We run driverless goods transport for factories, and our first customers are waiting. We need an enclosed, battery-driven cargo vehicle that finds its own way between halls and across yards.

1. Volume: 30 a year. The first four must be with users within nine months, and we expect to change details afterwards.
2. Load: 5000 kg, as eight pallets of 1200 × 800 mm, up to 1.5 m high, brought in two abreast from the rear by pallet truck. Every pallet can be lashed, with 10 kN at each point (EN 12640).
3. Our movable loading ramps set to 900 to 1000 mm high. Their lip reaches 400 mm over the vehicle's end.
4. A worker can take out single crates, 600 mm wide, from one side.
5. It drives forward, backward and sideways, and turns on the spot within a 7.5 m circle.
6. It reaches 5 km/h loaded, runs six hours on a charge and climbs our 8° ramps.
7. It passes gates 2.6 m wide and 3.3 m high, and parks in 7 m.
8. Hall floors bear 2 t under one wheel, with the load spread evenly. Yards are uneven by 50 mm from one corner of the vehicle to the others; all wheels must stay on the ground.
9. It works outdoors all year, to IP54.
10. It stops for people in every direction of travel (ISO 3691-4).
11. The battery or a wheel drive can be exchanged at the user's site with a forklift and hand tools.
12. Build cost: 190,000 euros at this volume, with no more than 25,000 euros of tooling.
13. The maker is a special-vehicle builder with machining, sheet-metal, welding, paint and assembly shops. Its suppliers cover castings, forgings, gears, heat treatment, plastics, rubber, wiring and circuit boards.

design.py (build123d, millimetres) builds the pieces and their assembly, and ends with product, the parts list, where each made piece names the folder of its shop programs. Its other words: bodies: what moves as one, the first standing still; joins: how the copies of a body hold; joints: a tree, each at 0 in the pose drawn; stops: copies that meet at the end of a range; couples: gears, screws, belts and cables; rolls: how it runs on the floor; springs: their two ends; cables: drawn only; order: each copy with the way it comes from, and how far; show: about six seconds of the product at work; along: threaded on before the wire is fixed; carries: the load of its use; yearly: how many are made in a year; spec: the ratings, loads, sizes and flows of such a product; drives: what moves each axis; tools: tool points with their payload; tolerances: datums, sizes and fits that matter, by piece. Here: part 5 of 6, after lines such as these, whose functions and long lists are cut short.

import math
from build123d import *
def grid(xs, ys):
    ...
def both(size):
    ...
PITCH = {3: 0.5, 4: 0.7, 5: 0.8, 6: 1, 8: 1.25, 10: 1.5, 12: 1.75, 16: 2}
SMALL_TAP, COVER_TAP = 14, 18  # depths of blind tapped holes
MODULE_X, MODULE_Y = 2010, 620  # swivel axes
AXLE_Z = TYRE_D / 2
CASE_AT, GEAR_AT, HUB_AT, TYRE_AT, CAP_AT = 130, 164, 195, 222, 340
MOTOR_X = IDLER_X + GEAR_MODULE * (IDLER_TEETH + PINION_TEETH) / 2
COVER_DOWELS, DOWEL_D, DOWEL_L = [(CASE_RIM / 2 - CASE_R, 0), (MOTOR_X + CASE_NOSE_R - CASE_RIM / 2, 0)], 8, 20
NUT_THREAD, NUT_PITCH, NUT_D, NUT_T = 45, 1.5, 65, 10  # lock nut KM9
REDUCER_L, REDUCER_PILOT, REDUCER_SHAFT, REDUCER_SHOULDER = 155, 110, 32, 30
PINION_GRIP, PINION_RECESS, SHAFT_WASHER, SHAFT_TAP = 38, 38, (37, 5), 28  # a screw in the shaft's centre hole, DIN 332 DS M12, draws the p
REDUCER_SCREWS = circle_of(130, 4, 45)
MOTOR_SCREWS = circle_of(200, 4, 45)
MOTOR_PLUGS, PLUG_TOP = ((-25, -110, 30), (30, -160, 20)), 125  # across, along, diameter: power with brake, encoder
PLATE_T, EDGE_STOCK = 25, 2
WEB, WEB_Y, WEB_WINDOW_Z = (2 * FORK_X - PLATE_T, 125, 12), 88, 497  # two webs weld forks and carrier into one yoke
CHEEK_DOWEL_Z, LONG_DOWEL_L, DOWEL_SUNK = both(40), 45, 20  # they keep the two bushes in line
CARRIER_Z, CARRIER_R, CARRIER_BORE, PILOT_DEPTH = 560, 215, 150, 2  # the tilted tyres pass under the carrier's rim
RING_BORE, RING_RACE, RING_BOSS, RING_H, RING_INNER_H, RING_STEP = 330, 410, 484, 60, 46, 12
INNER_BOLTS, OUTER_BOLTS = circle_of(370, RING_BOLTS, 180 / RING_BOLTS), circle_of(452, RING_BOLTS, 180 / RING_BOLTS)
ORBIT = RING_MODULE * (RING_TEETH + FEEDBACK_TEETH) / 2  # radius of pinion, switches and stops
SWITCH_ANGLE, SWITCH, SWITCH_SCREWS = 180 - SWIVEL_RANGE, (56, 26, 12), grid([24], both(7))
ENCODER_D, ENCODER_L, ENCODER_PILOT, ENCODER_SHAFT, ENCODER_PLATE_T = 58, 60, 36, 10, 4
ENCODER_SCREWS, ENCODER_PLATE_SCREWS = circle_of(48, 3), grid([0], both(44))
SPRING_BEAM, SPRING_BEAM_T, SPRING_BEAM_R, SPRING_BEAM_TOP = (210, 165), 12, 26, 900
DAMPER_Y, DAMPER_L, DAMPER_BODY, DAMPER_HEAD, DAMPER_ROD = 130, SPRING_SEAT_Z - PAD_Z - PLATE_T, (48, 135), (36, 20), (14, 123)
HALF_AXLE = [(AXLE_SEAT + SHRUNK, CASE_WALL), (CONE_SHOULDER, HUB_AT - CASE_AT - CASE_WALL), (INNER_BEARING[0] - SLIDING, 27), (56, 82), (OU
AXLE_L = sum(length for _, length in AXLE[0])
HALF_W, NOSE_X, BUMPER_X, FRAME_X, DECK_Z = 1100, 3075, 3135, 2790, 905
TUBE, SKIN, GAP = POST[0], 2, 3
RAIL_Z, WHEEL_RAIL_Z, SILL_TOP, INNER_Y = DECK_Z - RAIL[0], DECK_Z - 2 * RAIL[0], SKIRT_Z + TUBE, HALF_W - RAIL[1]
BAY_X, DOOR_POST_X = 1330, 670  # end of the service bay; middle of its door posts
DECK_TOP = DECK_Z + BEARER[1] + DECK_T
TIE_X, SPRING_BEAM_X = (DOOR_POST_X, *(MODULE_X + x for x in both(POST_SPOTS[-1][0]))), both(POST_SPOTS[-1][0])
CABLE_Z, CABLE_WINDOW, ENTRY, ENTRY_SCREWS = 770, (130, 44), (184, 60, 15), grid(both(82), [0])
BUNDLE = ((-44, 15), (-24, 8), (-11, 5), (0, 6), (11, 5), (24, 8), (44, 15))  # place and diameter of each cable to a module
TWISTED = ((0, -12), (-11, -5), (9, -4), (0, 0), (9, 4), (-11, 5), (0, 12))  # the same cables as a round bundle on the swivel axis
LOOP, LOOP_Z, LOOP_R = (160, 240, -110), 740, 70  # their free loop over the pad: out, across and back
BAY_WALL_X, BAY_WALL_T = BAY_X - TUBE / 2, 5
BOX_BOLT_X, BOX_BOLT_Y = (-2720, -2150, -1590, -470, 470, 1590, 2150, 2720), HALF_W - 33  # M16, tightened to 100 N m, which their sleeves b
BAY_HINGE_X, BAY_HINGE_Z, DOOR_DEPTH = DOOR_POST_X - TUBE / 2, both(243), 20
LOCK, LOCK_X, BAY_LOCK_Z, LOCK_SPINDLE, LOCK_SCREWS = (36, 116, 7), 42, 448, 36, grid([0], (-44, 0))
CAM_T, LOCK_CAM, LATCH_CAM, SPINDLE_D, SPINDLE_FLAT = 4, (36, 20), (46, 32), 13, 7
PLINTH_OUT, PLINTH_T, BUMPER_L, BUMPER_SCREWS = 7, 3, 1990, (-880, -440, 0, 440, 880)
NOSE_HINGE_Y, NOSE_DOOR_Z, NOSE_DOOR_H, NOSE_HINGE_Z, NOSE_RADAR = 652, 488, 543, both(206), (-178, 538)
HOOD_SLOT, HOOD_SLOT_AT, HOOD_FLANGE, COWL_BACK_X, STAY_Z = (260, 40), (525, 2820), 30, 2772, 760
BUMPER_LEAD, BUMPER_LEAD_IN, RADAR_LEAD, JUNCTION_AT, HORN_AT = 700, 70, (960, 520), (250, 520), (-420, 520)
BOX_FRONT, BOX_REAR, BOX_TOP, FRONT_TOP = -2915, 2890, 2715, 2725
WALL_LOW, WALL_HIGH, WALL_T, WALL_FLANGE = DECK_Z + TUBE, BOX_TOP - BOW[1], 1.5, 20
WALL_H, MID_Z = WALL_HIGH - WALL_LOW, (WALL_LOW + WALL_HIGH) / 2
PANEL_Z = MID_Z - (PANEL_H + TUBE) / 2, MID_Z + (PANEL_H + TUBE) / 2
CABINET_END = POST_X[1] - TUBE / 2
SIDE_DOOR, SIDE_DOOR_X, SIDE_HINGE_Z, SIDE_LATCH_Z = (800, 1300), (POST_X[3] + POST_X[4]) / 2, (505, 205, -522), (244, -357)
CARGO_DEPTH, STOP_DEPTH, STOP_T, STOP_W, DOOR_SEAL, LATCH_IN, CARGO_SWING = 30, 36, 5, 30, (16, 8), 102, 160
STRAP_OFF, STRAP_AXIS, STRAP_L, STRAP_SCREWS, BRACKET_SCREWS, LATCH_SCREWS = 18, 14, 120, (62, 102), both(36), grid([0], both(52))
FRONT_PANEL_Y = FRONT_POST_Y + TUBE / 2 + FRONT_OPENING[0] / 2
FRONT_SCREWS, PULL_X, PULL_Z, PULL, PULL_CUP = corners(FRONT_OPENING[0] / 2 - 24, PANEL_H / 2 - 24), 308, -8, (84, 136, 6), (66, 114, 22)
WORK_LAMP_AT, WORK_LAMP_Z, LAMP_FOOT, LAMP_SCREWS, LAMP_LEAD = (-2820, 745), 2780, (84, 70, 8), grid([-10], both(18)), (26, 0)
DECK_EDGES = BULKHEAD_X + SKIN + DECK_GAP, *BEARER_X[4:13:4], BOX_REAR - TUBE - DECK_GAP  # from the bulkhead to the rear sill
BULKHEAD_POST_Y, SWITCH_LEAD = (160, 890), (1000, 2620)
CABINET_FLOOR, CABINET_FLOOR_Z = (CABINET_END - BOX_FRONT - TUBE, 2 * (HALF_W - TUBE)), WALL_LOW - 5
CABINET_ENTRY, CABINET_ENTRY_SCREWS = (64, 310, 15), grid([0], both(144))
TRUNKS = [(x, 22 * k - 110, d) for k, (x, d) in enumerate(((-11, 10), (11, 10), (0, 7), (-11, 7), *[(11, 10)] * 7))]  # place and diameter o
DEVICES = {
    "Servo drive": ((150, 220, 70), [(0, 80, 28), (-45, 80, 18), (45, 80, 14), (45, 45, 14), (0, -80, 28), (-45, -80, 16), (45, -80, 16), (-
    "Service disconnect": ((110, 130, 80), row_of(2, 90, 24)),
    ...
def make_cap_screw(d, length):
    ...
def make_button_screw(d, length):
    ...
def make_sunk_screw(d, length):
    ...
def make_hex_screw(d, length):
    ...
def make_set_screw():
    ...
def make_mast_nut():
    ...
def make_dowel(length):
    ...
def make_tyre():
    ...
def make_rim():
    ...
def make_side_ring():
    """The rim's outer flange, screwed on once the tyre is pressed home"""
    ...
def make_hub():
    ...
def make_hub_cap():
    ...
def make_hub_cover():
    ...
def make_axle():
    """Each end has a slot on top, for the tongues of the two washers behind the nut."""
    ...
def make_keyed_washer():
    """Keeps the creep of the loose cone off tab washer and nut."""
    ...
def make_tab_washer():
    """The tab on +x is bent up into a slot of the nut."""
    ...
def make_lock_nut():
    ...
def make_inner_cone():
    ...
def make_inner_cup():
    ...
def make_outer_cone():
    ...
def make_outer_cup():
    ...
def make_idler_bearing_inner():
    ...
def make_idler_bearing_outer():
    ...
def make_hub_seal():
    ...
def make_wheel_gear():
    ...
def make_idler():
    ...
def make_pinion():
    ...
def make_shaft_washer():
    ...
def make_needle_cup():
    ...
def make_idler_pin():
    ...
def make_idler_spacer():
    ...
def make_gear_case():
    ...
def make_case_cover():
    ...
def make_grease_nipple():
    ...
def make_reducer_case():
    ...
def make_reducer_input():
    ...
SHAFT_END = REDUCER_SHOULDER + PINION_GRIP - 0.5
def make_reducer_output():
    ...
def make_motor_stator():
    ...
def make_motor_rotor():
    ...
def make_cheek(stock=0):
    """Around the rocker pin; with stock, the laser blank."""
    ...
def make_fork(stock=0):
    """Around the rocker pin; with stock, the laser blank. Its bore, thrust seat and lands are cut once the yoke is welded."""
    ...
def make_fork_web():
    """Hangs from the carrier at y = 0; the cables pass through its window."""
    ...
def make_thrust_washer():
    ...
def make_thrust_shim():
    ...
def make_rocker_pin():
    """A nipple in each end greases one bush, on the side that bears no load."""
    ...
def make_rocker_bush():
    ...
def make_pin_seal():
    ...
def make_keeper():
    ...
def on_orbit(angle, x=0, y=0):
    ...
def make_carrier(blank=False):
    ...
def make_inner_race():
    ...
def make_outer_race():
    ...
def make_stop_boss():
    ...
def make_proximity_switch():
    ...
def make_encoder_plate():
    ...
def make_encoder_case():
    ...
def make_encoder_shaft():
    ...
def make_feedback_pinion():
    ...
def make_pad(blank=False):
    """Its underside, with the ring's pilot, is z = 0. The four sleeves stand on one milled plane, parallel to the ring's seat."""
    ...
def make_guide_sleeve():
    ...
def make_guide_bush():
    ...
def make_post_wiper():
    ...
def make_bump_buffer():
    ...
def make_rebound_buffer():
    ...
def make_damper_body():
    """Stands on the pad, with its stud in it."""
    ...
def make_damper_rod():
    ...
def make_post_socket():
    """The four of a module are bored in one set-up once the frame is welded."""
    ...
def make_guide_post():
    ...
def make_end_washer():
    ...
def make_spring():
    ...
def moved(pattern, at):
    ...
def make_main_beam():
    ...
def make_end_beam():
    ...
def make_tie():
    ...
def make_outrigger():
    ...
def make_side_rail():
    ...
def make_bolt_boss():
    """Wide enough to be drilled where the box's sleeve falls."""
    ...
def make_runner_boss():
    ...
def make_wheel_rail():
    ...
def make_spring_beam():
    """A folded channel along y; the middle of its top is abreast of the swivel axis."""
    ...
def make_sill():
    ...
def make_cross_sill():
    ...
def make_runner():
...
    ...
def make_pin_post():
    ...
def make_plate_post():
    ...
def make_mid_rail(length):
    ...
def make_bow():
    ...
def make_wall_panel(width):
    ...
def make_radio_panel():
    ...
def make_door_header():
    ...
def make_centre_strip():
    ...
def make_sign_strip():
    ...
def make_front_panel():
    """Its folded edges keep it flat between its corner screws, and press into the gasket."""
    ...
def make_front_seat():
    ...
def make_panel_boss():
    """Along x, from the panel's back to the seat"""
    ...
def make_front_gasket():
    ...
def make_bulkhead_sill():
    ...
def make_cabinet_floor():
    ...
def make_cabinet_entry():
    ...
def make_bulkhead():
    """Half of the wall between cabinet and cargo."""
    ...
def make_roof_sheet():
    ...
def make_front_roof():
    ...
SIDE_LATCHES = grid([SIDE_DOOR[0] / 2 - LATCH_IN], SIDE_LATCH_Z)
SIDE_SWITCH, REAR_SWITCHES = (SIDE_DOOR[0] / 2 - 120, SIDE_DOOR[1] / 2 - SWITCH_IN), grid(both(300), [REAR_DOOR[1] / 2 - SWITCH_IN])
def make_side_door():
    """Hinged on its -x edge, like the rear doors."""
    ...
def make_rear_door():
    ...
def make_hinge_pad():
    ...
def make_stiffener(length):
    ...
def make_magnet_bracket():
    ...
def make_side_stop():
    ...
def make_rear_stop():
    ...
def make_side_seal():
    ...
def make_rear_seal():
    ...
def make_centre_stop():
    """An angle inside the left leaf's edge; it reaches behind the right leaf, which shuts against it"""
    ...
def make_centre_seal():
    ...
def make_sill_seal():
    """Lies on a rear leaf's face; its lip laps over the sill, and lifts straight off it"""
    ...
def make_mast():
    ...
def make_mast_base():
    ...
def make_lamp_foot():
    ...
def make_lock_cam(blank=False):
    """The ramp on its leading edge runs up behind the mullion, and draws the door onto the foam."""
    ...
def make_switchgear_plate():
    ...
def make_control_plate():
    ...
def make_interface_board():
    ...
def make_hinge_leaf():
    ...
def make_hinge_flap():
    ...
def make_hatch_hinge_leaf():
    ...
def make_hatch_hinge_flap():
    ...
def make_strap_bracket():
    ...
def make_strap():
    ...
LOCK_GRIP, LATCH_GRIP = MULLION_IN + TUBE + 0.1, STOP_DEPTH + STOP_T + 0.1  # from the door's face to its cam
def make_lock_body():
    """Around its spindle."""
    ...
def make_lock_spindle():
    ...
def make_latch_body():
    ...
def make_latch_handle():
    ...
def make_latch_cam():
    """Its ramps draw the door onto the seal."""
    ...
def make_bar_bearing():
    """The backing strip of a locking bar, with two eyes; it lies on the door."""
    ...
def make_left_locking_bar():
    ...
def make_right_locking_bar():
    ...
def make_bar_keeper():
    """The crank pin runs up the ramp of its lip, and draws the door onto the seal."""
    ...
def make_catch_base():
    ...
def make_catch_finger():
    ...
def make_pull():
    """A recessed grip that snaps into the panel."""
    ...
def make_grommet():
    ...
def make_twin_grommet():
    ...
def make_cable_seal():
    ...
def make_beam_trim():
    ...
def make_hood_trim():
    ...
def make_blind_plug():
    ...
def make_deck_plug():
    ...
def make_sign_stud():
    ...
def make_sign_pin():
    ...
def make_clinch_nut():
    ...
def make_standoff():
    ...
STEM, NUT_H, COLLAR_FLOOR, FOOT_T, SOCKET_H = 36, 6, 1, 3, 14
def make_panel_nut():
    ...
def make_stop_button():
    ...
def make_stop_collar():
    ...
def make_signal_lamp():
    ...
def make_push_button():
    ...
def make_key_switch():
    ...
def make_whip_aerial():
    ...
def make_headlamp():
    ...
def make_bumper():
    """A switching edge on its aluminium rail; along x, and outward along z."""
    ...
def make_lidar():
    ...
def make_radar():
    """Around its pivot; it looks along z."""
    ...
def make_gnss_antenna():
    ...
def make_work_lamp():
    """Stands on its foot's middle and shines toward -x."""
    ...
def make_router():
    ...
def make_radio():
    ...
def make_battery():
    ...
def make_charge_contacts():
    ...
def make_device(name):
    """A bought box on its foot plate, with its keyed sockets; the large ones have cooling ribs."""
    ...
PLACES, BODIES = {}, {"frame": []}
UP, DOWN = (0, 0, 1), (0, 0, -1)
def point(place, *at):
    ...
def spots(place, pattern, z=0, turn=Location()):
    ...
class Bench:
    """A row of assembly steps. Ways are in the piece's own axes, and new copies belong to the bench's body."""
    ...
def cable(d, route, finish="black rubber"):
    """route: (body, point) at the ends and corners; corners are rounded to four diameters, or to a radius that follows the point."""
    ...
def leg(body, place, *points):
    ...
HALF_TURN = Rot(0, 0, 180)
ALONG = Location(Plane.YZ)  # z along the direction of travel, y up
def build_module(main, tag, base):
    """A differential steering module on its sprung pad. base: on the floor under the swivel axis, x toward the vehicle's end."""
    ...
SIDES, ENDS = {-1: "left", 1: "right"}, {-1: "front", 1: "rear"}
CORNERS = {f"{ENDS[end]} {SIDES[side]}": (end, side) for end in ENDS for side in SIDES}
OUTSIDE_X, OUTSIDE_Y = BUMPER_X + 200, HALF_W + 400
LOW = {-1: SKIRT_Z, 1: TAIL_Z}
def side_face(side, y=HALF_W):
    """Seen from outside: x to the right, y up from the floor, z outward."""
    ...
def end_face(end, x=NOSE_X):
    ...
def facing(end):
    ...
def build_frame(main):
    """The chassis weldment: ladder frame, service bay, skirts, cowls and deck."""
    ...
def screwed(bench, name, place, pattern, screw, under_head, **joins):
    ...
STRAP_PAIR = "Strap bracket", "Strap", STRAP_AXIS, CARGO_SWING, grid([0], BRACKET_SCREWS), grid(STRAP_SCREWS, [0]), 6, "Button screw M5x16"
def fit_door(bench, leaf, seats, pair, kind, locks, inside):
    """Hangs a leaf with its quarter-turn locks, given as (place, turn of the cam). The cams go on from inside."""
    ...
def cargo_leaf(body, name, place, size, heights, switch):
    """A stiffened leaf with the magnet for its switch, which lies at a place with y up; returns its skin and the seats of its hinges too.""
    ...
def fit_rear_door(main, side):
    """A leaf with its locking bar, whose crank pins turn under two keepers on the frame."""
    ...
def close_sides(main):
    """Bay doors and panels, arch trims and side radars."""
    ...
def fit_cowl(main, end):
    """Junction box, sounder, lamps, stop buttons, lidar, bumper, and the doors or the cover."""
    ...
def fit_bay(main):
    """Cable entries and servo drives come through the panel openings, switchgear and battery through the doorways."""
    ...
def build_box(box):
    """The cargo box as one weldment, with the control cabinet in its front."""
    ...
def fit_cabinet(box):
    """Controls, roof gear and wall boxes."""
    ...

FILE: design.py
def close_box(main):
    """Bolts the box down, then fits its front panels and its doors."""
    for side in SIDES:
        for end, row in zip(ENDS, (BOX_BOLT_X[:1], BOX_BOLT_X[1:])):
            inside = main.through(("z", WALL_LOW + 200), ("y", side * (INNER_Y - TUBE)), ("x", end * OUTSIDE_X))
            inside.screws("Cap screw M16x70", spots(Location(), grid(row, [side * BOX_BOLT_Y]), WALL_LOW))
    for k, place in enumerate(spots(end_face(-1, -BOX_FRONT), grid(both(FRONT_PANEL_Y), PANEL_Z))):
        main.put("Front gasket", place * Pos(0, 0, DOOR_SEAL[1] - STOP_DEPTH), glue=f"Front seat-{k + 1}")
        cover = screwed(main, "Front panel", place, FRONT_SCREWS, "Button screw M6x16", 0)
        for hand in both(1):
            main.put("Pull", place * Pos(hand * PULL_X, PULL_Z) * facing(hand), travel=30, snap=cover)
    place = side_face(-1) * Pos(SIDE_DOOR_X, MID_Z)
    leaf, _, seats = cargo_leaf("side door", "Side door", place, SIDE_DOOR, SIDE_HINGE_Z, place * Pos(*SIDE_SWITCH))
    fit_door(main.onto(leaf.body), leaf, seats, STRAP_PAIR, "Latch", [(at, Location()) for at in spots(place, SIDE_LATCHES)], main.through(("y", 0), ("x", OUTSIDE_X)))
    for side in SIDES:
        fit_rear_door(main, side)


def module_base(end, side):
    return Pos(end * MODULE_X, side * MODULE_Y) * facing(end)


PLUGS, MAIN, BOX = {}, Bench("vehicle"), Bench("cargo box")
build_frame(MAIN)
MAIN.put("Hood trim", end_face(-1) * Pos(HOOD_SLOT_AT[0], DECK_Z, HOOD_SLOT_AT[1] - NOSE_X) * Rot(-90, 0, 0), travel=10)
for tag, corner in CORNERS.items():
    for turn in (Location(), HALF_TURN):
        MAIN.put("Beam trim", module_base(*corner) * Pos(SPRING_BEAM_X[0], 0, CABLE_Z) * turn * Pos(SPRING_BEAM[0] / 2, 0) * ALONG, travel=20)
    build_module(MAIN, tag, module_base(*corner))
MAIN.several("Deck plug", spots(Location(), DECK_HOLES, DECK_TOP), travel=10)
DECKS = [f"{name}-{k + 1}" for name in ("Front deck plate", "Deck plate", "End deck plate") for k in range(len(PLACES[name]))]
MAIN.put("Deck seal", Pos((DECK_EDGES[0] + DECK_EDGES[-1]) / 2, 0, DECK_TOP), glue=DECKS)
fit_bay(MAIN)
build_box(BOX)
fit_cabinet(BOX)
MAIN.fit(BOX, Location(), UP, 300)
close_box(MAIN)
close_sides(MAIN)
for end in ENDS:
    fit_cowl(MAIN, end)


# ================================================================ Cables
ORANGE, GREY, VIOLET, YELLOW = "#e8731c rubber", "#77797c rubber", "#5b3a8c rubber", "#e8c21c rubber"
MAIN_D, FEED_D, BUS_D, DATA_D, SIGNAL_D = 18, 14, 8, 7, 5
RAIL_LANE, RISER_X, COWL_LANE, CABINET_LANE = 1035, -HOOD_SLOT_AT[1], 2885, -2790

def out_of(plug, length, body="frame"):
    return leg(body, plug, (0, 0, 0), (0, 0, length))


def up_to(plug, z):
    return out_of(plug, z - plug.position.Z)


def out_to(plug, x):
    return out_of(plug, abs(x - plug.position.X))


def lay(d, start, end, *via, finish="black rubber"):
    cable(d, [*start, *(("frame", at) for at in via), *end[::-1]], finish)


def along_hinge(door, hinge, off, depth, high, low):
    """A cable is tied to the door at the top, hangs down beside the hinge line, and leaves by a loose bight: the door's swing only twists it."""
    return leg(door, hinge, (off + 100, high, -depth - 50), (off, high, -depth)) + leg("frame", hinge, (off, low, -depth), (off, low, -depth - 130))


def wire_module(tag, end, side):
    """Seven cables rise as a round bundle on the swivel axis, swing in a free loop over the pad, and run through spring beam and bay wall to the two servo drives.
    From the tie under the carrier to the spring beam 1.1 m are free: they take the swivel's turn as 105 degrees a metre, and the suspension's stroke as a bend."""
    base, swivel, rocker, lift = module_base(end, side), f"{tag} swivel", f"{tag} rocker", f"{tag} suspension"
    deck, low, drives, (out, across, back) = CARRIER_Z + PLATE_T, WEB_WINDOW_Z - 11, PLUGS[end, "drives", side], LOOP

    def to_drive(k, start, level, plug, depth, finish):
        (u, v), (lane, d), inside = TWISTED[k], BUNDLE[k], end * (BAY_WALL_X - DEVICES["Servo drive"][0][2] - SOCKET_H - depth)
        loop = [(lift, (u, v, LOOP_Z - u)), (lift, (out - v, v, LOOP_Z - u)), (lift, (out - v, across - v, LOOP_Z - u)), ("frame", (back + v, across - v, CABLE_Z - u)), ("frame", (back + v, -lane, CABLE_Z))]
        route = start + leg(swivel, base, (u, v, level)) + [(body, point(base, *at), LOOP_R) for body, at in loop]
        lay(d, route, out_to(plug, inside), (inside, point(base, 0, -lane, 0)[1], CABLE_Z), finish=finish)

    for half, drive, way in zip((base, base * HALF_TURN), drives, both(1)):
        for (x, z, _), k, level, plug, depth, finish in zip(MOTOR_PLUGS, (3 + 3 * way, 3 + 2 * way), (WEB_WINDOW_Z + 6, low), drive, (75, 45), (ORANGE, "#2f7a3c rubber")):
            at = MOTOR_X + x, CASE_AT - REDUCER_L + z
            start = leg(rocker, half, (*at, AXLE_Z + PLUG_TOP), (*at, level)) + leg(swivel, half, (-way * TWISTED[k][0], min(at[1], -150), level))
            to_drive(k, start, level, plug, depth, finish)
        angle, under, level = way * SWITCH_ANGLE, CARRIER_Z - 4, WEB_WINDOW_Z + 8  # the switch's lead lies close under the carrier, clear of the tilted tyre
        start = leg(swivel, base, *((*on_orbit(angle, r), z) for r, z in ((38, deck + 6), (70, deck + 6), (70, under))), *((x, way * y, z) for x, y, z in ((130, 122, under), (40, 122, under), (40, 122, level), (40, 50, level))))
        to_drive(3 + way, start, level, drive[2], 25, GREY)
    to_drive(3, leg(swivel, base, (ORBIT, 0, deck - ENCODER_L - 15), (ORBIT, 0, low), (130, 140, low), (45, 140, low), (45, 0, low)), low, drives[0][3], 105, VIOLET)


def wire_bay():
    """Battery, switchgear and drives; returns the bay's ends of the trunks to the cabinet."""
    disconnect, fuse, first, second, charge, manual, precharge, bus, rail_24, rail_12, node, inertial, charge_minus, manual_minus, safe, monitor = PLUGS["switchgear"]
    plus, minus, manager = PLUGS["battery"]
    for d, a, b, z in ((MAIN_D, plus, disconnect[0], 710), (MAIN_D, minus, bus[9], 690), (MAIN_D, disconnect[1], fuse[0], 370), (MAIN_D, fuse[1], first[0], 370), (MAIN_D, first[1], second[0], 370),
                       (MAIN_D, second[1], bus[8], 385), (FEED_D, charge[1], fuse[2], 420), (BUS_D, fuse[3], bus[10], 450), (SIGNAL_D, fuse[4], precharge[0], 400), (SIGNAL_D, precharge[1], second[1], 420),
                       (FEED_D, manual[1], charge[1], 365), (BUS_D, bus[11], rail_24[0], 350), (BUS_D, bus[12], rail_12[0], 350),
                       (FEED_D, manual_minus[1], charge_minus[1], 365), (FEED_D, charge_minus[1], bus[13], 470), (SIGNAL_D, monitor[0], bus[14], 400)):
        lay(d, up_to(a, z), up_to(b, z), finish=ORANGE)
    for d, a, b, z in ((FEED_D, rail_24[1], node[6], 380), (SIGNAL_D, first[2], safe[5], 400), (SIGNAL_D, second[2], safe[6], 410), (SIGNAL_D, rail_24[2], node[15], 440), (SIGNAL_D, rail_12[2], node[16], 455),
                       (SIGNAL_D, charge[2], node[7], 330), (SIGNAL_D, manual[2], node[5], 340), (SIGNAL_D, charge_minus[2], node[8], 345), (SIGNAL_D, manual_minus[2], node[9], 355),
                       (SIGNAL_D, monitor[1], node[12], 430), (SIGNAL_D, inertial[0], node[13], 300), (SIGNAL_D, manager, node[10], 650)):
        lay(d, up_to(a, z), up_to(b, z), finish=GREY)
    for end, feeds, *sources in zip(ENDS, (bus[0:8:2], bus[1:8:2]), (node[4], node[11]), (safe[4], safe[9])):
        row = sorted((drive for side in SIDES for drive in PLUGS[end, "drives", side]), key=lambda drive: drive[4].position.Y)
        for drive, feed in zip(row, feeds):
            y, x = drive[4].position.Y, end * (BAY_WALL_X - 240)
            lay(FEED_D, up_to(feed, 645), out_to(drive[4], x), (end * 560, y, 645), (x, y, 645), finish=ORANGE)
        for source, k, z, lane, finish in zip(sources, (5, 7), (610, 625), (200, 170), (VIOLET, YELLOW)):  # the bus, and both channels of the stop circuit
            pairs, x = [sorted(drive[k:k + 2], key=lambda plug: plug.position.Y) for drive in row], end * (BAY_WALL_X - 125)
            lay(BUS_D, up_to(source, z), out_to(pairs[0][0], end * (BAY_WALL_X - lane)), (end * 560, -840, z), (end * (BAY_WALL_X - lane), -840, z), finish=finish)
            for (_, a), (b, _) in zip(pairs, pairs[1:]):
                lay(BUS_D, out_to(a, x), out_to(b, x), finish=finish)
    for pole, plug, z in zip(PLUGS["poles"], (charge[0], charge_minus[0]), (735, 775)):
        lay(FEED_D, out_to(pole, COWL_LANE + 40), up_to(plug, z - 110), (COWL_LANE - 20, -RAIL_LANE, z), (BAY_X - 150, -RAIL_LANE, z), (700, -950, z), (plug.position.X + 300, -950, z - 110), finish=ORANGE)
    lay(SIGNAL_D, out_to(PLUGS["wake-up"], COWL_LANE + 40), up_to(node[14], 680), (COWL_LANE - 20, -RAIL_LANE, 755), (BAY_X - 150, -RAIL_LANE, 755), (700, -950, 755), (-100, -950, 680), finish=GREY)
    door, hinge = "front left bay door", side_face(-1) * Pos(-BAY_HINGE_X, 0)
    for d, at, out, off, depth, plug, level, finish in ((FEED_D, (0, 8), 85, 40, 45, manual[0], 400, ORANGE), (FEED_D, (0, -8), 70, 58, 45, manual_minus[0], 470, ORANGE),
                                                        (SIGNAL_D, (14, 0), 50, 48, 60, safe[3], 495, YELLOW), (SIGNAL_D, (-14, 0), 50, 56, 60, node[3], 510, GREY)):
        route = out_of(PLUGS["charge socket"] * Pos(*at), out, door) + along_hinge(door, hinge, off, depth, 800 - off, 170 + depth)
        lay(d, route, up_to(plug, level), point(hinge, off, level, -depth - 130), finish=finish)
    buttons = PLUGS["buttons"]
    for a, b in zip(buttons, buttons[1:]):
        lay(4, out_of(a, 18, door), out_of(b, 18, door), finish=GREY)
    lay(SIGNAL_D, out_of(buttons[0], 45, door) + along_hinge(door, hinge, 40, 60, 775, 230), up_to(node[0], 480), point(hinge, 40, 480, -190), finish=GREY)
    return node[1], rail_12[1], node[2], *safe[:3], precharge[2]


def wire_cowl(end):
    """Lamps, stop buttons, bumper, radars, the lidar's safe outputs and the sounder go to the junction box; returns its trunk socket."""
    face, lane = end_face(end), end * COWL_LANE
    ends = [out_of(plug, 30) for plug in PLUGS[end, "fittings"]] + [out_to(PLUGS[end, "sounder"], lane), out_of(PLUGS[end, "fields"], 80)]
    ends.append(out_of(PLUGS[end, "bumper"], BUMPER_LEAD_IN + PLINTH_OUT) + leg("frame", face, (BUMPER_LEAD, LOW[end] + 140, -BUMPER_LEAD_IN)))
    for side in SIDES:
        plug, hole = PLUGS[end, "side radar", side], (side * RADAR_LEAD[0], RADAR_LEAD[1])
        ends.append(out_of(plug, abs(plug.position.Y) - RADAR_LEAD[0]) + [("frame", (end * x, *hole)) for x in (COWL_BACK_X - 70, COWL_LANE)])
    if end < 0:
        door = "right nose door"
        ends.append(out_of(PLUGS[end, "radar"], 70, door) + along_hinge(door, face * Pos(-NOSE_HINGE_Y, 0), 40, 45, 720, 230))
    else:
        ends.append(out_of(PLUGS[end, "radar"], 70))
    ends.sort(key=lambda route: end * route[-1][1][1])
    for route, plug in zip(ends, PLUGS[end, "junction"]):
        lay(SIGNAL_D, route, out_to(plug, lane), finish=GREY)
    return PLUGS[end, "junction"][-1]


def wire_cabinet(from_bay, from_nose, from_tail):
    computer, switch, receiver, motion, safety = PLUGS["controls"]
    board, lanes = PLUGS["board"], iter(TRUNKS)

    def trunk(start, plug, z, finish, rail=None):
        """Through the side's rails from the place rail, along the frame's end to the slot in the hood, and up into the cabinet."""
        x, y, d = next(lanes)
        x, y = RISER_X + x, y - HOOD_SLOT_AT[0]
        lay(d, start, out_to(plug, x), *((at, -RAIL_LANE, z) for at in (rail, x) if rail), (x, y, z), (x, y, CABINET_FLOOR_Z + CABINET_ENTRY[2]), (x, y, WALL_LOW + 100), finish=finish)

    trunk(out_to(from_nose, -COWL_LANE), safety[4], 700, GREY)
    trunk(out_to(from_tail, COWL_LANE + 30), safety[5], 855, GREY, COWL_LANE - 20)
    trunk(out_of(PLUGS[1, "lidar"], 110), switch[3], 835, GREY, COWL_LANE - 20)
    trunk(out_of(PLUGS[-1, "lidar"], 110), switch[2], 680, GREY)
    ends = (motion[0], VIOLET), (computer[0], "black rubber"), (board["supply"], "black rubber"), (board["channel A"], YELLOW), (board["channel B"], YELLOW), (safety[8], YELLOW), (safety[9], YELLOW)
    for k, (start, (plug, finish)) in enumerate(zip(from_bay, ends)):
        level = 585 - 15 * k
        trunk(up_to(start, level) + [("frame", (start.position.X, -880, level))], plug, 790 - 12 * k, finish, 170 - BAY_X)
    for a, b in ((computer[3], switch[5]), (computer[4], receiver[0]), (computer[1], motion[3]), (motion[2], safety[2]), (motion[1], board["signals"]), (safety[0], board["stop loop"]), (safety[10], board["outside"]), (safety[3], switch[0]), (computer[2], switch[1])):
        lay(SIGNAL_D, out_to(a, CABINET_LANE), out_to(b, CABINET_LANE), finish=GREY)
    for start, plug in ((PLUGS["antenna", -1], receiver[3]), (PLUGS["antenna", 1], receiver[2]), (PLUGS["whip"], receiver[1])):
        lay(SIGNAL_D, out_of(start, start.position.Z - 2560), out_to(plug, CABINET_LANE))
    for name, plug in (("Router", switch[6]), ("Radio", switch[4])):
        lay(DATA_D, out_of(PLUGS[name], 110), out_to(plug, CABINET_LANE), finish=GREY)
    for side in SIDES:
        lay(SIGNAL_D, leg("frame", PLUGS["work lamp", side], (-42, 0, 36), (*LAMP_LEAD, 36), (*LAMP_LEAD, -150)), out_to(board["lamps"], CABINET_LANE - 10), finish="white rubber")
    for start, plug, y in zip((PLUGS["side switch"], *PLUGS["rear switches"]), (safety[7], safety[6], safety[1]), (-SWITCH_LEAD[0] - SIGNAL_D / 2, SIGNAL_D / 2 - SWITCH_LEAD[0], SWITCH_LEAD[0])):
        lay(SIGNAL_D, out_of(start, 30), out_to(plug, CABINET_LANE), (start.position.X - 90, y, SWITCH_LEAD[1]), (CABINET_END - 60, y, SWITCH_LEAD[1]), finish=GREY)


for tag, corner in CORNERS.items():
    wire_module(tag, *corner)
wire_cabinet(wire_bay(), wire_cowl(-1), wire_cowl(1))


def copies(name, piece):
    return [place * piece for place in PLACES[name]]


if __name__ == "__main__":
    assembly = Compound(children=[
        *copies("Main beam", make_main_beam()),  # Main beam
        *copies("Tie", make_tie()),  # Tie
        *copies("End beam", make_end_beam()),  # End beam
        *copies("Outrigger", make_outrigger()),  # Outrigger
        *copies("Spring beam", make_spring_beam()),  # Spring beam
        *copies("Post socket", make_post_socket()),  # Post socket
        *copies("Side rail", make_side_rail()),  # Side rail
        *copies("Bolt boss", make_bolt_boss()),  # Bolt boss
        *copies("Mullion", make_mullion()),  # Mullion
        *copies("Wheel rail", make_wheel_rail()),  # Wheel rail
        *copies("Bay post", make_bay_post()),  # Bay post
        *copies("Nose post", make_nose_post()),  # Nose post
        *copies("Door post", make_door_post()),  # Door post
        *copies("Bay seat", make_bay_seat()),  # Bay seat
        *copies("Front skirt", make_front_skirt()),  # Front skirt
        *copies("Clinch nut", make_clinch_nut()),  # Clinch nut
        *copies("Tail post", make_tail_post()),  # Tail post
        *copies("Rear skirt", make_rear_skirt()),  # Rear skirt
        *copies("Sill", make_sill()),  # Sill
        *copies("Runner", make_runner()),  # Runner
        *copies("Runner boss", make_runner_boss()),  # Runner boss
        *copies("Cross sill", make_cross_sill()),  # Cross sill
        *copies("Bay wall", make_bay_wall()),  # Bay wall
        *copies("Belly plate", make_belly_plate()),  # Belly plate
        *copies("Nose back", make_nose_back()),  # Nose back
        *copies("Cowl floor", make_cowl_floor()),  # Cowl floor
        *copies("Plinth", make_plinth()),  # Plinth
        *copies("Nose stay", make_nose_stay()),  # Nose stay
        *copies("Nose mullion", make_nose_mullion()),  # Nose mullion
        *copies("Nose face", make_nose_face()),  # Nose face
        *copies("Lidar pad", make_lidar_pad()),  # Lidar pad
        *copies("Nose hood", make_nose_hood()),  # Nose hood
        *copies("Jack post", make_jack_post()),  # Jack post
        *copies("Jack foot", make_jack_foot()),  # Jack foot
        *copies("Tow eye", make_tow_eye()),  # Tow eye
        *copies("Sill bracket", make_sill_bracket()),  # Sill bracket
        *copies("Bearer", make_bearer()),  # Bearer
        *copies("Lashing eye", make_lashing_eye()),  # Lashing eye
        *copies("Front deck plate", make_front_deck_plate()),  # Front deck plate
        *copies("Deck plate", make_deck_plate()),  # Deck plate
        *copies("End deck plate", make_end_deck_plate()),  # End deck plate
        *copies("Tail back", make_tail_back()),  # Tail back
        *copies("Tail face", make_tail_face()),  # Tail face
        *copies("Tail hood", make_tail_hood()),  # Tail hood
        *copies("Rail strip", make_rail_strip()),  # Rail strip
        *copies("Hood trim", make_hood_trim()),  # Hood trim
        *copies("Beam trim", make_beam_trim()),  # Beam trim
        *copies("Axle", make_axle()),  # Axle
        *copies("Gear case", make_gear_case()),  # Gear case
        *copies("Cheek", make_cheek()),  # Cheek
        *copies("Rocker bush", make_rocker_bush()),  # Rocker bush
        *copies("Pin seal", make_pin_seal()),  # Pin seal
        *copies("Long dowel", make_dowel(LONG_DOWEL_L)),  # Long dowel
        *copies("Idler pin", make_idler_pin()),  # Idler pin
        *copies("Reducer case", make_reducer_case()),  # Reducer case
        *copies("Reducer input", make_reducer_input()),  # Reducer input
        *copies("Reducer output", make_reducer_output()),  # Reducer output
        *copies("Pinion", make_pinion()),  # Pinion
        *copies("Shaft washer", make_shaft_washer()),  # Shaft washer
        *copies("Idler", make_idler()),  # Idler
        *copies("Idler bearing inner", make_idler_bearing_inner()),  # Idler bearing inner
        *copies("Idler bearing outer", make_idler_bearing_outer()),  # Idler bearing outer
        *copies("Idler spacer", make_idler_spacer()),  # Idler spacer
        *copies("Hub", make_hub()),  # Hub
        *copies("Inner cone", make_inner_cone()),  # Inner cone
        *copies("Inner cup", make_inner_cup()),  # Inner cup
        *copies("Outer cone", make_outer_cone()),  # Outer cone
        *copies("Outer cup", make_outer_cup()),  # Outer cup
        *copies("Wheel gear", make_wheel_gear()),  # Wheel gear
        *copies("Lock nut", make_lock_nut()),  # Lock nut
        *copies("Keyed washer", make_keyed_washer()),  # Keyed washer
        *copies("Tab washer", make_tab_washer()),  # Tab washer
        *copies("Dowel", make_dowel(DOWEL_L)),  # Dowel
        *copies("Case cover", make_case_cover()),  # Case cover
        *copies("Hub seal", make_hub_seal()),  # Hub seal
        *copies("Needle cup", make_needle_cup()),  # Needle cup
        *copies("Grease nipple", make_grease_nipple()),  # Grease nipple
        *copies("Motor stator", make_motor_stator()),  # Motor stator
        *copies("Motor rotor", make_motor_rotor()),  # Motor rotor
        *copies("Carrier", make_carrier()),  # Carrier
        *copies("Fork", make_fork()),  # Fork
        *copies("Fork web", make_fork_web()),  # Fork web
        *copies("Thrust shim", make_thrust_shim()),  # Thrust shim
        *copies("Thrust washer", make_thrust_washer()),  # Thrust washer
        *copies("Inner race", make_inner_race()),  # Inner race
        *copies("Outer race", make_outer_race()),  # Outer race
        *copies("Stop boss", make_stop_boss()),  # Stop boss
        *copies("Proximity switch", make_proximity_switch()),  # Proximity switch
        *copies("Encoder plate", make_encoder_plate()),  # Encoder plate
        *copies("Encoder case", make_encoder_case()),  # Encoder case
        *copies("Encoder shaft", make_encoder_shaft()),  # Encoder shaft
        *copies("Feedback pinion", make_feedback_pinion()),  # Feedback pinion
        *copies("Set screw", make_set_screw()),  # Set screw
        *copies("Rocker pin", make_rocker_pin()),  # Rocker pin
        *copies("Keeper", make_keeper()),  # Keeper
        *copies("Rim", make_rim()),  # Rim
        *copies("Tyre", make_tyre()),  # Tyre
        *copies("Side ring", make_side_ring()),  # Side ring
        *copies("Hub cap", make_hub_cap()),  # Hub cap
        *copies("Hub cover", make_hub_cover()),  # Hub cover
        *copies("Pad", make_pad()),  # Pad
        *copies("Guide sleeve", make_guide_sleeve()),  # Guide sleeve
        *copies("Guide bush", make_guide_bush()),  # Guide bush
        *copies("Post wiper", make_post_wiper()),  # Post wiper
        *copies("Damper body", make_damper_body()),  # Damper body
        *copies("Damper rod", make_damper_rod()),  # Damper rod
        *copies("Bump buffer", make_bump_buffer()),  # Bump buffer
        *copies("Rebound buffer", make_rebound_buffer()),  # Rebound buffer
        *copies("Spring", make_spring()),  # Spring
        *copies("Guide post", make_guide_post()),  # Guide post
        *copies("End washer", make_end_washer()),  # End washer
        *copies("Blind plug", make_blind_plug()),  # Blind plug
        *copies("Deck plug", make_deck_plug()),  # Deck plug
        *copies("Deck seal", make_deck_seal()),  # Deck seal
        *copies("Cable entry", make_cable_entry()),  # Cable entry
        *copies("Servo drive", make_device("Servo drive")),  # Servo drive
        *copies("Switchgear plate", make_switchgear_plate()),  # Switchgear plate
        *copies("Service disconnect", make_device("Service disconnect")),  # Service disconnect
        *copies("Main fuse", make_device("Main fuse")),  # Main fuse
        *copies("Contactor", make_device("Contactor")),  # Contactor
        *copies("Precharge unit", make_device("Precharge unit")),  # Precharge unit
        *copies("Distributor", make_device("Distributor")),  # Distributor
        *copies("Converter 24 V", make_device("Converter 24 V")),  # Converter 24 V
        *copies("Converter 12 V", make_device("Converter 12 V")),  # Converter 12 V
        *copies("Bay node", make_device("Bay node")),  # Bay node
        *copies("Inertial unit", make_device("Inertial unit")),  # Inertial unit
        *copies("Safety node", make_device("Safety node")),  # Safety node
        *copies("Insulation monitor", make_device("Insulation monitor")),  # Insulation monitor
        *copies("Slide strip", make_slide_strip()),  # Slide strip
        *copies("Battery", make_battery()),  # Battery
        *copies("End rail", make_end_rail()),  # End rail
        *copies("Cabinet sill", make_cabinet_sill()),  # Cabinet sill
        *copies("Bottom rail", make_bottom_rail()),  # Bottom rail
        *copies("Bolt sleeve", make_bolt_sleeve()),  # Bolt sleeve
        *copies("Rear sill", make_rear_sill()),  # Rear sill
        *copies("Corner post", make_corner_post()),  # Corner post
        *copies("Wall post", make_wall_post()),  # Wall post
        *copies("Hinge post", make_hinge_post()),  # Hinge post
        *copies("Top rail", make_top_rail()),  # Top rail
        *copies("Mid rail 225", make_mid_rail(225)),  # Mid rail 225
        *copies("Wall panel 225", make_wall_panel(225)),  # Wall panel 225
        *copies("Radio panel", make_radio_panel()),  # Radio panel
        *copies("Mid rail 840", make_mid_rail(840)),  # Mid rail 840
        *copies("Wall panel 840", make_wall_panel(840)),  # Wall panel 840
        *copies("Door header", make_door_header()),  # Door header
        *copies("Mid rail 875", make_mid_rail(875)),  # Mid rail 875
        *copies("Wall panel 875", make_wall_panel(875)),  # Wall panel 875
        *copies("Mid rail 1290", make_mid_rail(1290)),  # Mid rail 1290
        *copies("Wall panel 1290", make_wall_panel(1290)),  # Wall panel 1290
        *copies("Mid rail 800", make_mid_rail(800)),  # Mid rail 800
        *copies("Wall panel 800", make_wall_panel(800)),  # Wall panel 800
        *copies("Rear top rail", make_rear_top_rail()),  # Rear top rail
        *copies("Rear jamb", make_rear_jamb()),  # Rear jamb
        *copies("Stud post", make_stud_post()),  # Stud post
        *copies("Pin post", make_pin_post()),  # Pin post
        *copies("Mid rail 100", make_mid_rail(100)),  # Mid rail 100
        *copies("Centre strip", make_centre_strip()),  # Centre strip
        *copies("Sign strip", make_sign_strip()),  # Sign strip
        *copies("Mid rail 950", make_mid_rail(950)),  # Mid rail 950
        *copies("Front seat", make_front_seat()),  # Front seat
        *copies("Panel boss", make_panel_boss()),  # Panel boss
        *copies("Bulkhead sill", make_bulkhead_sill()),  # Bulkhead sill
        *copies("Cabinet floor", make_cabinet_floor()),  # Cabinet floor
        *copies("Cabinet entry", make_cabinet_entry()),  # Cabinet entry
        *copies("Bow", make_bow()),  # Bow
        *copies("Plate post", make_plate_post()),  # Plate post
        *copies("Bulkhead", make_bulkhead()),  # Bulkhead
        *copies("Roof sheet", make_roof_sheet()),  # Roof sheet
        *copies("Front roof", make_front_roof()),  # Front roof
        *copies("Side stop", make_side_stop()),  # Side stop
        *copies("Side seal", make_side_seal()),  # Side seal
        *copies("Door switch", make_device("Door switch")),  # Door switch
        *copies("Rear stop", make_rear_stop()),  # Rear stop
        *copies("Rear seal", make_rear_seal()),  # Rear seal
        *copies("Control plate", make_control_plate()),  # Control plate
        *copies("Standoff", make_standoff()),  # Standoff
        *copies("Interface board", make_interface_board()),  # Interface board
        *copies("Navigation computer", make_device("Navigation computer")),  # Navigation computer
        *copies("Ethernet switch", make_device("Ethernet switch")),  # Ethernet switch
        *copies("Satellite receiver", make_device("Satellite receiver")),  # Satellite receiver
        *copies("Motion controller", make_device("Motion controller")),  # Motion controller
        *copies("Safety controller", make_device("Safety controller")),  # Safety controller
        *copies("Grommet", make_grommet()),  # Grommet
        *copies("Twin grommet", make_twin_grommet()),  # Twin grommet
        *copies("Mullion seal", make_mullion_seal()),  # Mullion seal
        *copies("Mast base", make_mast_base()),  # Mast base
        *copies("Cable seal", make_cable_seal()),  # Cable seal
        *copies("Mast", make_mast()),  # Mast
        *copies("Mast nut", make_mast_nut()),  # Mast nut
        *copies("GNSS antenna", make_gnss_antenna()),  # GNSS antenna
        *copies("Lamp foot", make_lamp_foot()),  # Lamp foot
        *copies("Work lamp", make_work_lamp()),  # Work lamp
        *copies("Whip aerial", make_whip_aerial()),  # Whip aerial
        *copies("Panel nut", make_panel_nut()),  # Panel nut
        *copies("Router", make_router()),  # Router
        *copies("Radio", make_radio()),  # Radio
        *copies("Sign stud", make_sign_stud()),  # Sign stud
        *copies("Sign pin", make_sign_pin()),  # Sign pin
        *copies("Front gasket", make_front_gasket()),  # Front gasket
        *copies("Front panel", make_front_panel()),  # Front panel
        *copies("Pull", make_pull()),  # Pull
        *copies("Side door", make_side_door()),  # Side door
        *copies("Stiffener 780", make_stiffener(780)),  # Stiffener 780
        *copies("Hinge pad", make_hinge_pad()),  # Hinge pad
        *copies("Magnet bracket", make_magnet_bracket()),  # Magnet bracket
        *copies("Door magnet", make_device("Door magnet")),  # Door magnet
        *copies("Latch body", make_latch_body()),  # Latch body
        *copies("Latch handle", make_latch_handle()),  # Latch handle
        *copies("Strap", make_strap()),  # Strap
        *copies("Strap bracket", make_strap_bracket()),  # Strap bracket
        *copies("Latch cam", make_latch_cam()),  # Latch cam
        *copies("Rear door", make_rear_door()),  # Rear door
        *copies("Stiffener 980", make_stiffener(980)),  # Stiffener 980
        *copies("Centre seal", make_centre_seal()),  # Centre seal
        *copies("Centre stop", make_centre_stop()),  # Centre stop
        *copies("Sill seal", make_sill_seal()),  # Sill seal
        *copies("Friction strap", make_strap()),  # Friction strap
        *copies("Friction bracket", make_strap_bracket()),  # Friction bracket
        *copies("Bar bearing", make_bar_bearing()),  # Bar bearing
        *copies("Left locking bar", make_left_locking_bar()),  # Left locking bar
        *copies("Bar keeper", make_bar_keeper()),  # Bar keeper
        *copies("Right locking bar", make_right_locking_bar()),  # Right locking bar
        *copies("Hatch door", make_hatch_door()),  # Hatch door
        *copies("Hatch well", make_hatch_well()),  # Hatch well
        *copies("Button well", make_button_well()),  # Button well
        *copies("Charge socket", make_device("Charge socket")),  # Charge socket
        *copies("Key switch", make_key_switch()),  # Key switch
        *copies("Push button", make_push_button()),  # Push button
        *copies("Hatch lid", make_hatch_lid()),  # Hatch lid
        *copies("Hatch pane", make_hatch_pane()),  # Hatch pane
        *copies("Hatch hinge flap", make_hatch_hinge_flap()),  # Hatch hinge flap
        *copies("Hatch hinge leaf", make_hatch_hinge_leaf()),  # Hatch hinge leaf
        *copies("Catch base", make_catch_base()),  # Catch base
        *copies("Catch finger", make_catch_finger()),  # Catch finger
        *copies("Lock body", make_lock_body()),  # Lock body
        *copies("Lock spindle", make_lock_spindle()),  # Lock spindle
        *copies("Hinge flap", make_hinge_flap()),  # Hinge flap
        *copies("Hinge leaf", make_hinge_leaf()),  # Hinge leaf
        *copies("Lock cam", make_lock_cam()),  # Lock cam
        *copies("Bay gasket", make_bay_gasket()),  # Bay gasket
        *copies("Bay panel", make_bay_panel()),  # Bay panel
        *copies("Arch trim", make_arch_trim()),  # Arch trim
        *copies("Pocket", make_pocket()),  # Pocket
        *copies("Pocket frame", make_pocket_frame()),  # Pocket frame
        *copies("Radar fork", make_radar_fork()),  # Radar fork
        *copies("Radar", make_radar()),  # Radar
        *copies("Right bay door", make_right_bay_door()),  # Right bay door
        *copies("Left bay door", make_left_bay_door()),  # Left bay door
        *copies("Junction box", make_device("Junction box")),  # Junction box
        *copies("Sounder", make_device("Sounder")),  # Sounder
        *copies("Bumper", make_bumper()),  # Bumper
        *copies("Small plate", make_small_plate()),  # Small plate
        *copies("Signal lamp", make_signal_lamp()),  # Signal lamp
        *copies("Stop collar", make_stop_collar()),  # Stop collar
        *copies("Stop button", make_stop_button()),  # Stop button
        *copies("Tall plate", make_tall_plate()),  # Tall plate
        *copies("Lidar shelf", make_lidar_shelf()),  # Lidar shelf
        *copies("Lidar", make_lidar()),  # Lidar
        *copies("Lidar guard", make_lidar_guard()),  # Lidar guard
        *copies("Headlamp", make_headlamp()),  # Headlamp
        *copies("Radar door", make_radar_door()),  # Radar door
        *copies("Narrow cover", make_narrow_cover()),  # Narrow cover
        *copies("Nose door", make_nose_door()),  # Nose door

        *copies("Tail cover", make_tail_cover()),  # Tail cover
        *copies("Charge contacts", make_charge_contacts()),  # Charge contacts
        *copies("Button screw M3x6", make_button_screw(3, 6)),  # Button screw M3x6
        *copies("Button screw M4x6", make_button_screw(4, 6)),  # Button screw M4x6
        *copies("Button screw M4x8", make_button_screw(4, 8)),  # Button screw M4x8
        *copies("Button screw M4x10", make_button_screw(4, 10)),  # Button screw M4x10
        *copies("Button screw M5x8", make_button_screw(5, 8)),  # Button screw M5x8
        *copies("Button screw M5x10", make_button_screw(5, 10)),  # Button screw M5x10
        *copies("Button screw M5x12", make_button_screw(5, 12)),  # Button screw M5x12
        *copies("Button screw M5x16", make_button_screw(5, 16)),  # Button screw M5x16
        *copies("Button screw M5x20", make_button_screw(5, 20)),  # Button screw M5x20
        *copies("Button screw M5x25", make_button_screw(5, 25)),  # Button screw M5x25
        *copies("Button screw M6x12", make_button_screw(6, 12)),  # Button screw M6x12
        *copies("Button screw M6x16", make_button_screw(6, 16)),  # Button screw M6x16
        *copies("Sunk screw M5x16", make_sunk_screw(5, 16)),  # Sunk screw M5x16
        *copies("Cap screw M4x20", make_cap_screw(4, 20)),  # Cap screw M4x20
        *copies("Cap screw M6x16", make_cap_screw(6, 16)),  # Cap screw M6x16
        *copies("Cap screw M8x16", make_cap_screw(8, 16)),  # Cap screw M8x16
        *copies("Cap screw M8x35", make_cap_screw(8, 35)),  # Cap screw M8x35
        *copies("Cap screw M10x16", make_cap_screw(10, 16)),  # Cap screw M10x16
        *copies("Cap screw M10x20", make_cap_screw(10, 20)),  # Cap screw M10x20
        *copies("Cap screw M10x30", make_cap_screw(10, 30)),  # Cap screw M10x30
        *copies("Cap screw M10x40", make_cap_screw(10, 40)),  # Cap screw M10x40
        *copies("Cap screw M12x25", make_cap_screw(12, 25)),  # Cap screw M12x25
        *copies("Cap screw M12x35", make_cap_screw(12, 35)),  # Cap screw M12x35
        *copies("Cap screw M12x45", make_cap_screw(12, 45)),  # Cap screw M12x45
        *copies("Cap screw M16x35", make_cap_screw(16, 35)),  # Cap screw M16x35
        *copies("Cap screw M16x50", make_cap_screw(16, 50)),  # Cap screw M16x50
        *copies("Cap screw M16x70", make_cap_screw(16, 70)),  # Cap screw M16x70
        *copies("Hex screw M12x25", make_hex_screw(12, 25)),  # Hex screw M12x25
    ])

def made(material, finish, *names):
    return {name: {"folder": name.lower().replace(" ", "_"), "material": material, "finish": finish} for name in names}


def bought(what, finish, grams, *threads, material="steel"):
    return {"bought": what, "finish": finish, "material": material, "grams": grams, "threads": [t for row in threads for t in row]}


def tapped(pattern, d, start, end, pitch=None, male=False):
    return [{"male": male, "d": d, "pitch": pitch or PITCH[d], "from": [x, y, start], "to": [x, y, end]} for x, y in pattern]


S235, S355, DC01 = "mild steel S235", "structural steel S355", "steel DC01"
WHITE, BLACK, CHASSIS = "#e6e6ea paint", "#1c1c1e paint", "#3a3c40 paint"
MOTOR = "servo motor 96 V 4 kW 3000 rpm 12.7 N m, flange 180, IP65, with 25 N m spring brake, hand release and absolute encoder"
REDUCER = "planetary reducer 20:1, frame 115, 310 N m nominal, 560 N m acceleration, 930 N m emergency stop, with clamp hub"
DAMPER = "hydraulic damper 48 mm, stroke 75, 10 kN s/m, with rubber-bushed ends: stud M16, head M12"
SLEWING_RING = "slewing ring bearing, four-point ball, sealed, 330 x 510 x 60, external gear m5 z100"
ENCODER = "multi-turn absolute encoder 58 mm, CANopen, 24 V"
SCREW_NORMS = {"Cap": "ISO4762", "Button": "ISO7380", "Sunk": "ISO10642", "Hex": "ISO4017"}
PIECES = {
    **made(S355, CHASSIS, "Case cover", "Cheek", "Fork", "Fork web", "Carrier", "Pad", "Post socket"),
    **made("ductile iron", CHASSIS, "Gear case", "Rim"),
    **made(S355, "#262626 paint", "Side ring"),
    **made(S235, "zinc steel", "Keeper", "End washer", "Encoder plate"),
    **made(S235, "blackened steel", "Idler spacer"),
    **made(S355, "blackened steel", "Shaft washer"),
    **made("wear steel 450 HB", "blackened steel", "Keyed washer"),
    **made(S235, "#a9aeb1 paint", "Hub cover"),
    **made("steel C45", "blackened steel", "Hub", "Idler pin"),
    **made("steel C45", "zinc steel", "Hub cap", "Stop boss", "Guide sleeve", "Feedback pinion"),
    **made("alloy steel 42CrMo4", "blackened steel", "Axle"),
    **made("alloy steel 42CrMo4", "chrome", "Rocker pin", "Guide post"),
    **made("case-hardening steel 16MnCr5", "steel", "Wheel gear", "Idler", "Pinion"),
    **made("phosphor bronze", "bronze", "Rocker bush"),
    **made("spring steel", "#c0281e paint", "Spring"),
    "Tyre": bought("solid rubber tyre 6.00-9 for rim 4.00E-9, 1900 kg", "#262626 rubber", 27000, material="rubber"),
    "Inner cone": bought("tapered roller bearing 32012", "steel", 390), "Inner cup": bought("tapered roller bearing 32012", "steel", 200),
    "Outer cone": bought("tapered roller bearing 32010", "steel", 240), "Outer cup": bought("tapered roller bearing 32010", "steel", 130),
    "Idler bearing inner": bought("double-row ball bearing 3207-2RS C3", "steel", 240), "Idler bearing outer": bought("double-row ball bearing 3207-2RS C3", "steel", 200),
    "Hub seal": bought("double-lip shaft seal 160 x 190 x 12 NBR", "black rubber", 130, material="rubber NBR"),
    "Needle cup": bought("drawn cup needle roller bearing BK4512, closed end", "steel", 43),
    **{name: bought(what, "black rubber", grams, material="rubber NBR") for name, what, grams in (
        ("Pin seal", "sealing ring G 50 x 58 x 4 NBR", 5), ("Post wiper", "rod wiper 45 x 53 x 5 NBR", 5),
        ("Bump buffer", "rubber buffer ring 64 x 46 x 15, 80 Shore A", 28), ("Rebound buffer", "rubber buffer ring 64 x 46 x 6, 80 Shore A", 11))},
    "Damper body": bought(DAMPER, BLACK, 1100, tapped([(0, 0)], 16, 0, -20, male=True)), "Damper rod": bought(DAMPER, "chrome", 300, tapped([(0, 0)], 12, DAMPER_L, DAMPER_L - COVER_TAP)),
    "Guide bush": bought("PTFE-lined steel-backed bush 45 x 50 x 20", "bronze", 57), "Grease nipple": bought("DIN 71412 grease nipple M6", "zinc steel", 3, tapped([(0, 0)], 6, 0, -6, male=True)),
    "Lock nut": bought("shaft nut KM9, M45 x 1.5", "steel", 120, tapped([(0, 0)], NUT_THREAD, 0, NUT_T, NUT_PITCH)), "Tab washer": bought("tab washer MB9, DIN 5406", "steel", 15),
    "Thrust washer": bought("hardened and ground thrust washer LS 5070, 50 x 70 x 4", "steel", 58), "Thrust shim": bought("shim ring 50 x 70, from a set of 0.1 to 1", "steel", 7),
    "Motor stator": bought(MOTOR, "#b9bbbe paint", 15500, material="aluminium"), "Motor rotor": bought(MOTOR, "steel", 6000),
    "Reducer case": bought(REDUCER, "#7a1c22 paint", 9500, tapped(REDUCER_SCREWS, 8, 0, -20), tapped(MOTOR_SCREWS, 12, -REDUCER_L, 26 - REDUCER_L)),
    "Reducer input": bought(REDUCER, "steel", 900), "Reducer output": bought(REDUCER, "steel", 3000, tapped([(0, 0)], 12, SHAFT_END, SHAFT_END - SHAFT_TAP)),
    "Inner race": bought(SLEWING_RING, "steel", 16500), "Outer race": bought(SLEWING_RING, "steel", 21000, tapped(OUTER_BOLTS, 16, RING_H, RING_H - 34)),
    "Encoder case": bought(ENCODER, "aluminium", 330, tapped(ENCODER_SCREWS, 4, 0, -9), material="aluminium"), "Encoder shaft": bought(ENCODER, "steel", 50),
    "Proximity switch": bought("inductive proximity switch, flat, 24 V, 8 mm range", "#e8a21c plastic", 60, material="PBT"),
    "Dowel": {"bought": f"ISO2338 {DOWEL_D}x{DOWEL_L}"}, "Long dowel": {"bought": f"ISO2338 {DOWEL_D}x{LONG_DOWEL_L}"},
    "Set screw": {"bought": "ISO4026 M5x12"}, "Mast nut": {"bought": "ISO4032 M12"},
    # Screws are class 10.9, zinc flake coated, with a locking patch
    **{name: {"bought": f"{SCREW_NORMS[name.split()[0]]} {name.split()[-1]}", "finish": "zinc steel"} for name in PLACES if " screw M" in name},
}
PIECES["Axle"]["threads"] = [t for z in (0, AXLE_L - HALF_AXLE[-1][1]) for t in tapped([(0, 0)], NUT_THREAD, z, z + HALF_AXLE[-1][1], NUT_PITCH, True)]

TUBES = [name for name in PLACES if name.startswith(("Mid rail", "Stiffener"))]
WALL_PANELS = [name for name in PLACES if name.startswith("Wall panel")]
STEM_THREAD = tapped([(0, 0)], 22, 0, -16, 1, True)
BUTT, SMALL_BUTT, STRAP = "butt hinge 64 x 60 with 110 degree stop", "butt hinge 48 x 60 with 110 degree stop", "strap hinge 120 with 160 degree stop"
BRAKED_STRAP = "torque hinge, strap 120, with 160 degree stop and friction brake of 12 N m"
LOCK_UNIT, LATCH_UNIT, CATCH_UNIT = "flush quarter-turn lock with detent and stops", "folding T-handle compression latch with detent and stops", "turn catch with friction rivet and stops"
BAR_UNIT = "cam locking bar 22 mm for box bodies, with handle detent and stops"
RATINGS = {  # bought boxes: what they are, finish, grams
    "Servo drive": ("servo drive 96 V, 50 A, 110 A peak, IP65, CANopen, two-channel safe torque off, safe speed, safe brake output", "#26282b paint", 2600),
    "Service disconnect": ("battery service disconnect 400 A", "#e8731c plastic", 900), "Main fuse": ("sealed fuse block: 400 A, with taps of 200 A, 40 A and 6 A", "black plastic", 500),
    "Contactor": ("sealed DC contactor 400 A with mirror contact, coil 24 V 4 W", "black plastic", 650), "Precharge unit": ("precharge resistor 47 ohm with two relays in series, mirror contacts, coils 24 V", "aluminium", 350),
    "Distributor": ("sealed distributor with bus bars, 8 fuses 63 A and 2 fuses 20 A", "#4a4d52 paint", 6500),
    "Converter 24 V": ("potted isolated converter 96 V to 24 V 40 A, with enable input", "aluminium", 2800), "Converter 12 V": ("potted isolated converter 96 V to 12 V 15 A, with enable input", "aluminium", 900),
    "Bay node": ("sealed power distribution box 24 V 40 A, CAN, 18 ports with a fuse each, two wake-up inputs with diodes", "#4a4d52 plastic", 1200), "Inertial unit": ("inertial unit, CAN, 24 V", "#c0281e paint", 150),
    "Junction box": ("safe input and output box, CANopen Safety, 14 short-circuit-proof ports M12, 24 V", "#e8c21c plastic", 900), "Sounder": ("warning sounder 24 V 6 W", "black plastic", 350),
    "Navigation computer": ("fanless navigation computer 12 V 90 W", "#26282b paint", 3600), "Motion controller": ("vehicle motion controller, CANopen, 24 V", "aluminium", 900),
    "Safety controller": ("two-channel safety controller 24 V, CANopen Safety", "#e8c21c plastic", 1100), "Ethernet switch": ("Ethernet switch, 7 ports with PoE", "#27466e paint", 650),
    "Satellite receiver": ("dual-antenna RTK receiver 12 V", "#26282b paint", 550), "Charge socket": ("manual charging socket 175 A with pilot and 24 V wake-up contacts, finger-safe", "#77797c plastic", 400),
    "Door switch": ("coded magnetic door switch 24 V, side approach, 8 mm assured range", "#c0281e plastic", 50), "Door magnet": ("coded actuator magnet of that door switch", "#c0281e plastic", 35),
    "Safety node": ("passive distribution box, 10 ports M12, two separate channels, 24 V", "#e8c21c plastic", 450),
    "Insulation monitor": ("sealed insulation monitor for 96 V, CAN, 24 V", "#4a4d52 plastic", 300),
}
PIECES.update({
    **made(S355, CHASSIS, "Main beam", "End beam", "Tie", "Outrigger", "Spring beam", "Bearer", "Front deck plate", "Deck plate", "End deck plate", "Lashing eye", "Sill bracket", "Tow eye", "Jack post", "Jack foot"),
    **made(S355, WHITE, "Side rail", "Wheel rail"),
    **made(S235, CHASSIS, "Cross sill", "Runner", "Runner boss", "Bay wall"),
    **made(DC01, CHASSIS, "Nose back", "Tail back"),
    **made(S235, WHITE, "Sill", "Bay post", "Door post", "Mullion", "Nose post", "Tail post", "Nose mullion", "Nose stay", "Rail strip",
           "Belly plate", "Bay seat", "Cowl floor", "Plinth", "Pocket frame", "Cabinet sill", "Bottom rail", "End rail", "Rear sill", "Top rail", "Rear top rail", "Corner post", "Wall post",
           "Hinge post", "Rear jamb", "Stud post", "Pin post", "Plate post", "Bolt boss", "Bolt sleeve", "Hinge pad", "Lidar pad", "Bow", "Centre strip", "Sign strip", "Front seat", "Front roof", "Side stop", "Rear stop",
           "Panel boss", "Bulkhead sill", "Magnet bracket", *TUBES),
    **made(DC01, WHITE, "Front skirt", "Rear skirt", "Arch trim", "Bay panel", "Left bay door", "Right bay door", "Hatch door", "Hatch well", "Button well", "Hatch lid", "Hatch pane", "Pocket",
           "Radar fork", "Nose face", "Tail face", "Nose hood", "Tail hood", "Radar door", "Nose door", "Narrow cover", "Tail cover", "Small plate", "Tall plate", "Radio panel",
           "Door header", "Front panel", "Bulkhead", "Roof sheet", "Side door", "Rear door", "Cabinet floor", "Centre stop", *WALL_PANELS),
    **made(S235, "zinc steel", "Lock cam", "Control plate"),
    **made(S235, "#a9aeb1 paint", "Switchgear plate"),
    **made(S235, BLACK, "Mast base", "Lamp foot"),
    **made("aluminium 6061-T6", "#1c1c1e anodised aluminium", "Lidar guard", "Lidar shelf", "Mast"),
    **made("acetal (POM)", "white plastic", "Slide strip"),
    **{name: bought(f"split cable entry frame {size}, IP65, with gasket and slit grommets that grip the cables", "black plastic", grams, material="PA6")
       for name, size, grams in (("Cable entry", "184 x 60", 190), ("Cabinet entry", "310 x 64", 330))},
    **made("rubber EPDM", "black rubber", "Bay gasket"),
    **{name: bought("self-adhesive EPDM foam seal 8 x 8, joined into a frame", "black rubber", grams, material="foam") for name, grams in (("Side seal", 110), ("Rear seal", 140), ("Front gasket", 95))},
    "Centre seal": bought("self-adhesive EPDM foam seal 8 x 8", "black rubber", 45, material="foam"),
    "Mullion seal": bought("self-adhesive EPDM foam seal 20 x 8", "black rubber", 25, material="foam"),
    "Deck seal": bought("self-adhesive EPDM lip seal, lap 15, lip 25, joined into a frame", "black rubber", 1100, material="rubber EPDM"),
    "Sill seal": bought("self-adhesive EPDM lap seal 34 x 3", "black rubber", 110, material="rubber EPDM"),
    **made("FR4", "green", "Interface board"),
    **{name: bought(what, WHITE, grams, material="zinc") for name, what, grams in (
        ("Hinge leaf", BUTT, 70), ("Hinge flap", BUTT, 60), ("Hatch hinge leaf", SMALL_BUTT, 50), ("Hatch hinge flap", SMALL_BUTT, 45), ("Strap bracket", STRAP, 130), ("Strap", STRAP, 280),
        ("Friction bracket", BRAKED_STRAP, 140), ("Friction strap", BRAKED_STRAP, 290), ("Catch base", CATCH_UNIT, 35), ("Catch finger", CATCH_UNIT, 30))},
    "Lock body": bought(LOCK_UNIT, WHITE, 210, tapped(moved(LOCK_SCREWS, (0, -LOCK_SPINDLE)), 4, 0, LOCK[2]), material="zinc"),
    "Latch body": bought(LATCH_UNIT, BLACK, 480, tapped(LATCH_SCREWS, 4, 0, 7), material="zinc"),
    **{name: bought(what, finish, grams, tapped([(0, 0)], 5, 0.2 - grip - CAM_T, 14.2 - grip - CAM_T), material="zinc")
       for name, what, finish, grams, grip in (("Lock spindle", LOCK_UNIT, WHITE, 80, LOCK_GRIP), ("Latch handle", LATCH_UNIT, BLACK, 260, LATCH_GRIP))},
    "Bar bearing": bought(BAR_UNIT, "zinc steel", 3000), **dict.fromkeys(("Left locking bar", "Right locking bar"), bought(BAR_UNIT, "zinc steel", 3400)),
    "Bar keeper": bought("ramped keeper for a door locking bar", "zinc steel", 300),
    "Pull": bought("snap-in recessed pull 84 x 136, closed cup with foam gasket, IP54", "#e6e6ea plastic", 60, material="ABS"),
    "Grommet": bought("membrane cable grommet for a hole of 20", "black rubber", 4, material="rubber EPDM"), "Blind plug": bought("blind grommet for a hole of 25", "black rubber", 5, material="rubber EPDM"),
    **{name: bought(what, "black rubber", grams, material="rubber EPDM") for name, what, grams in (
        ("Deck plug", "blind grommet for a hole of 40", 14), ("Twin grommet", "grommet for a hole of 20 and cables of 7 and 5", 4),
        ("Cable seal", "sealing bush for a hole of 11 and a cable of 5", 1), ("Beam trim", "edge protector for plate of 12", 25), ("Hood trim", "edge protector for sheet of 2", 20))},
    "Sign stud": bought("hexagon spacer stud M3 x 36", "#c0281e paint", 15, tapped([(0, 0)], 3, 0, -6, male=True)),
    "Sign pin": bought("locating pin with knob, M3", BLACK, 18, tapped([(0, 0)], 3, 0, -6, male=True)),
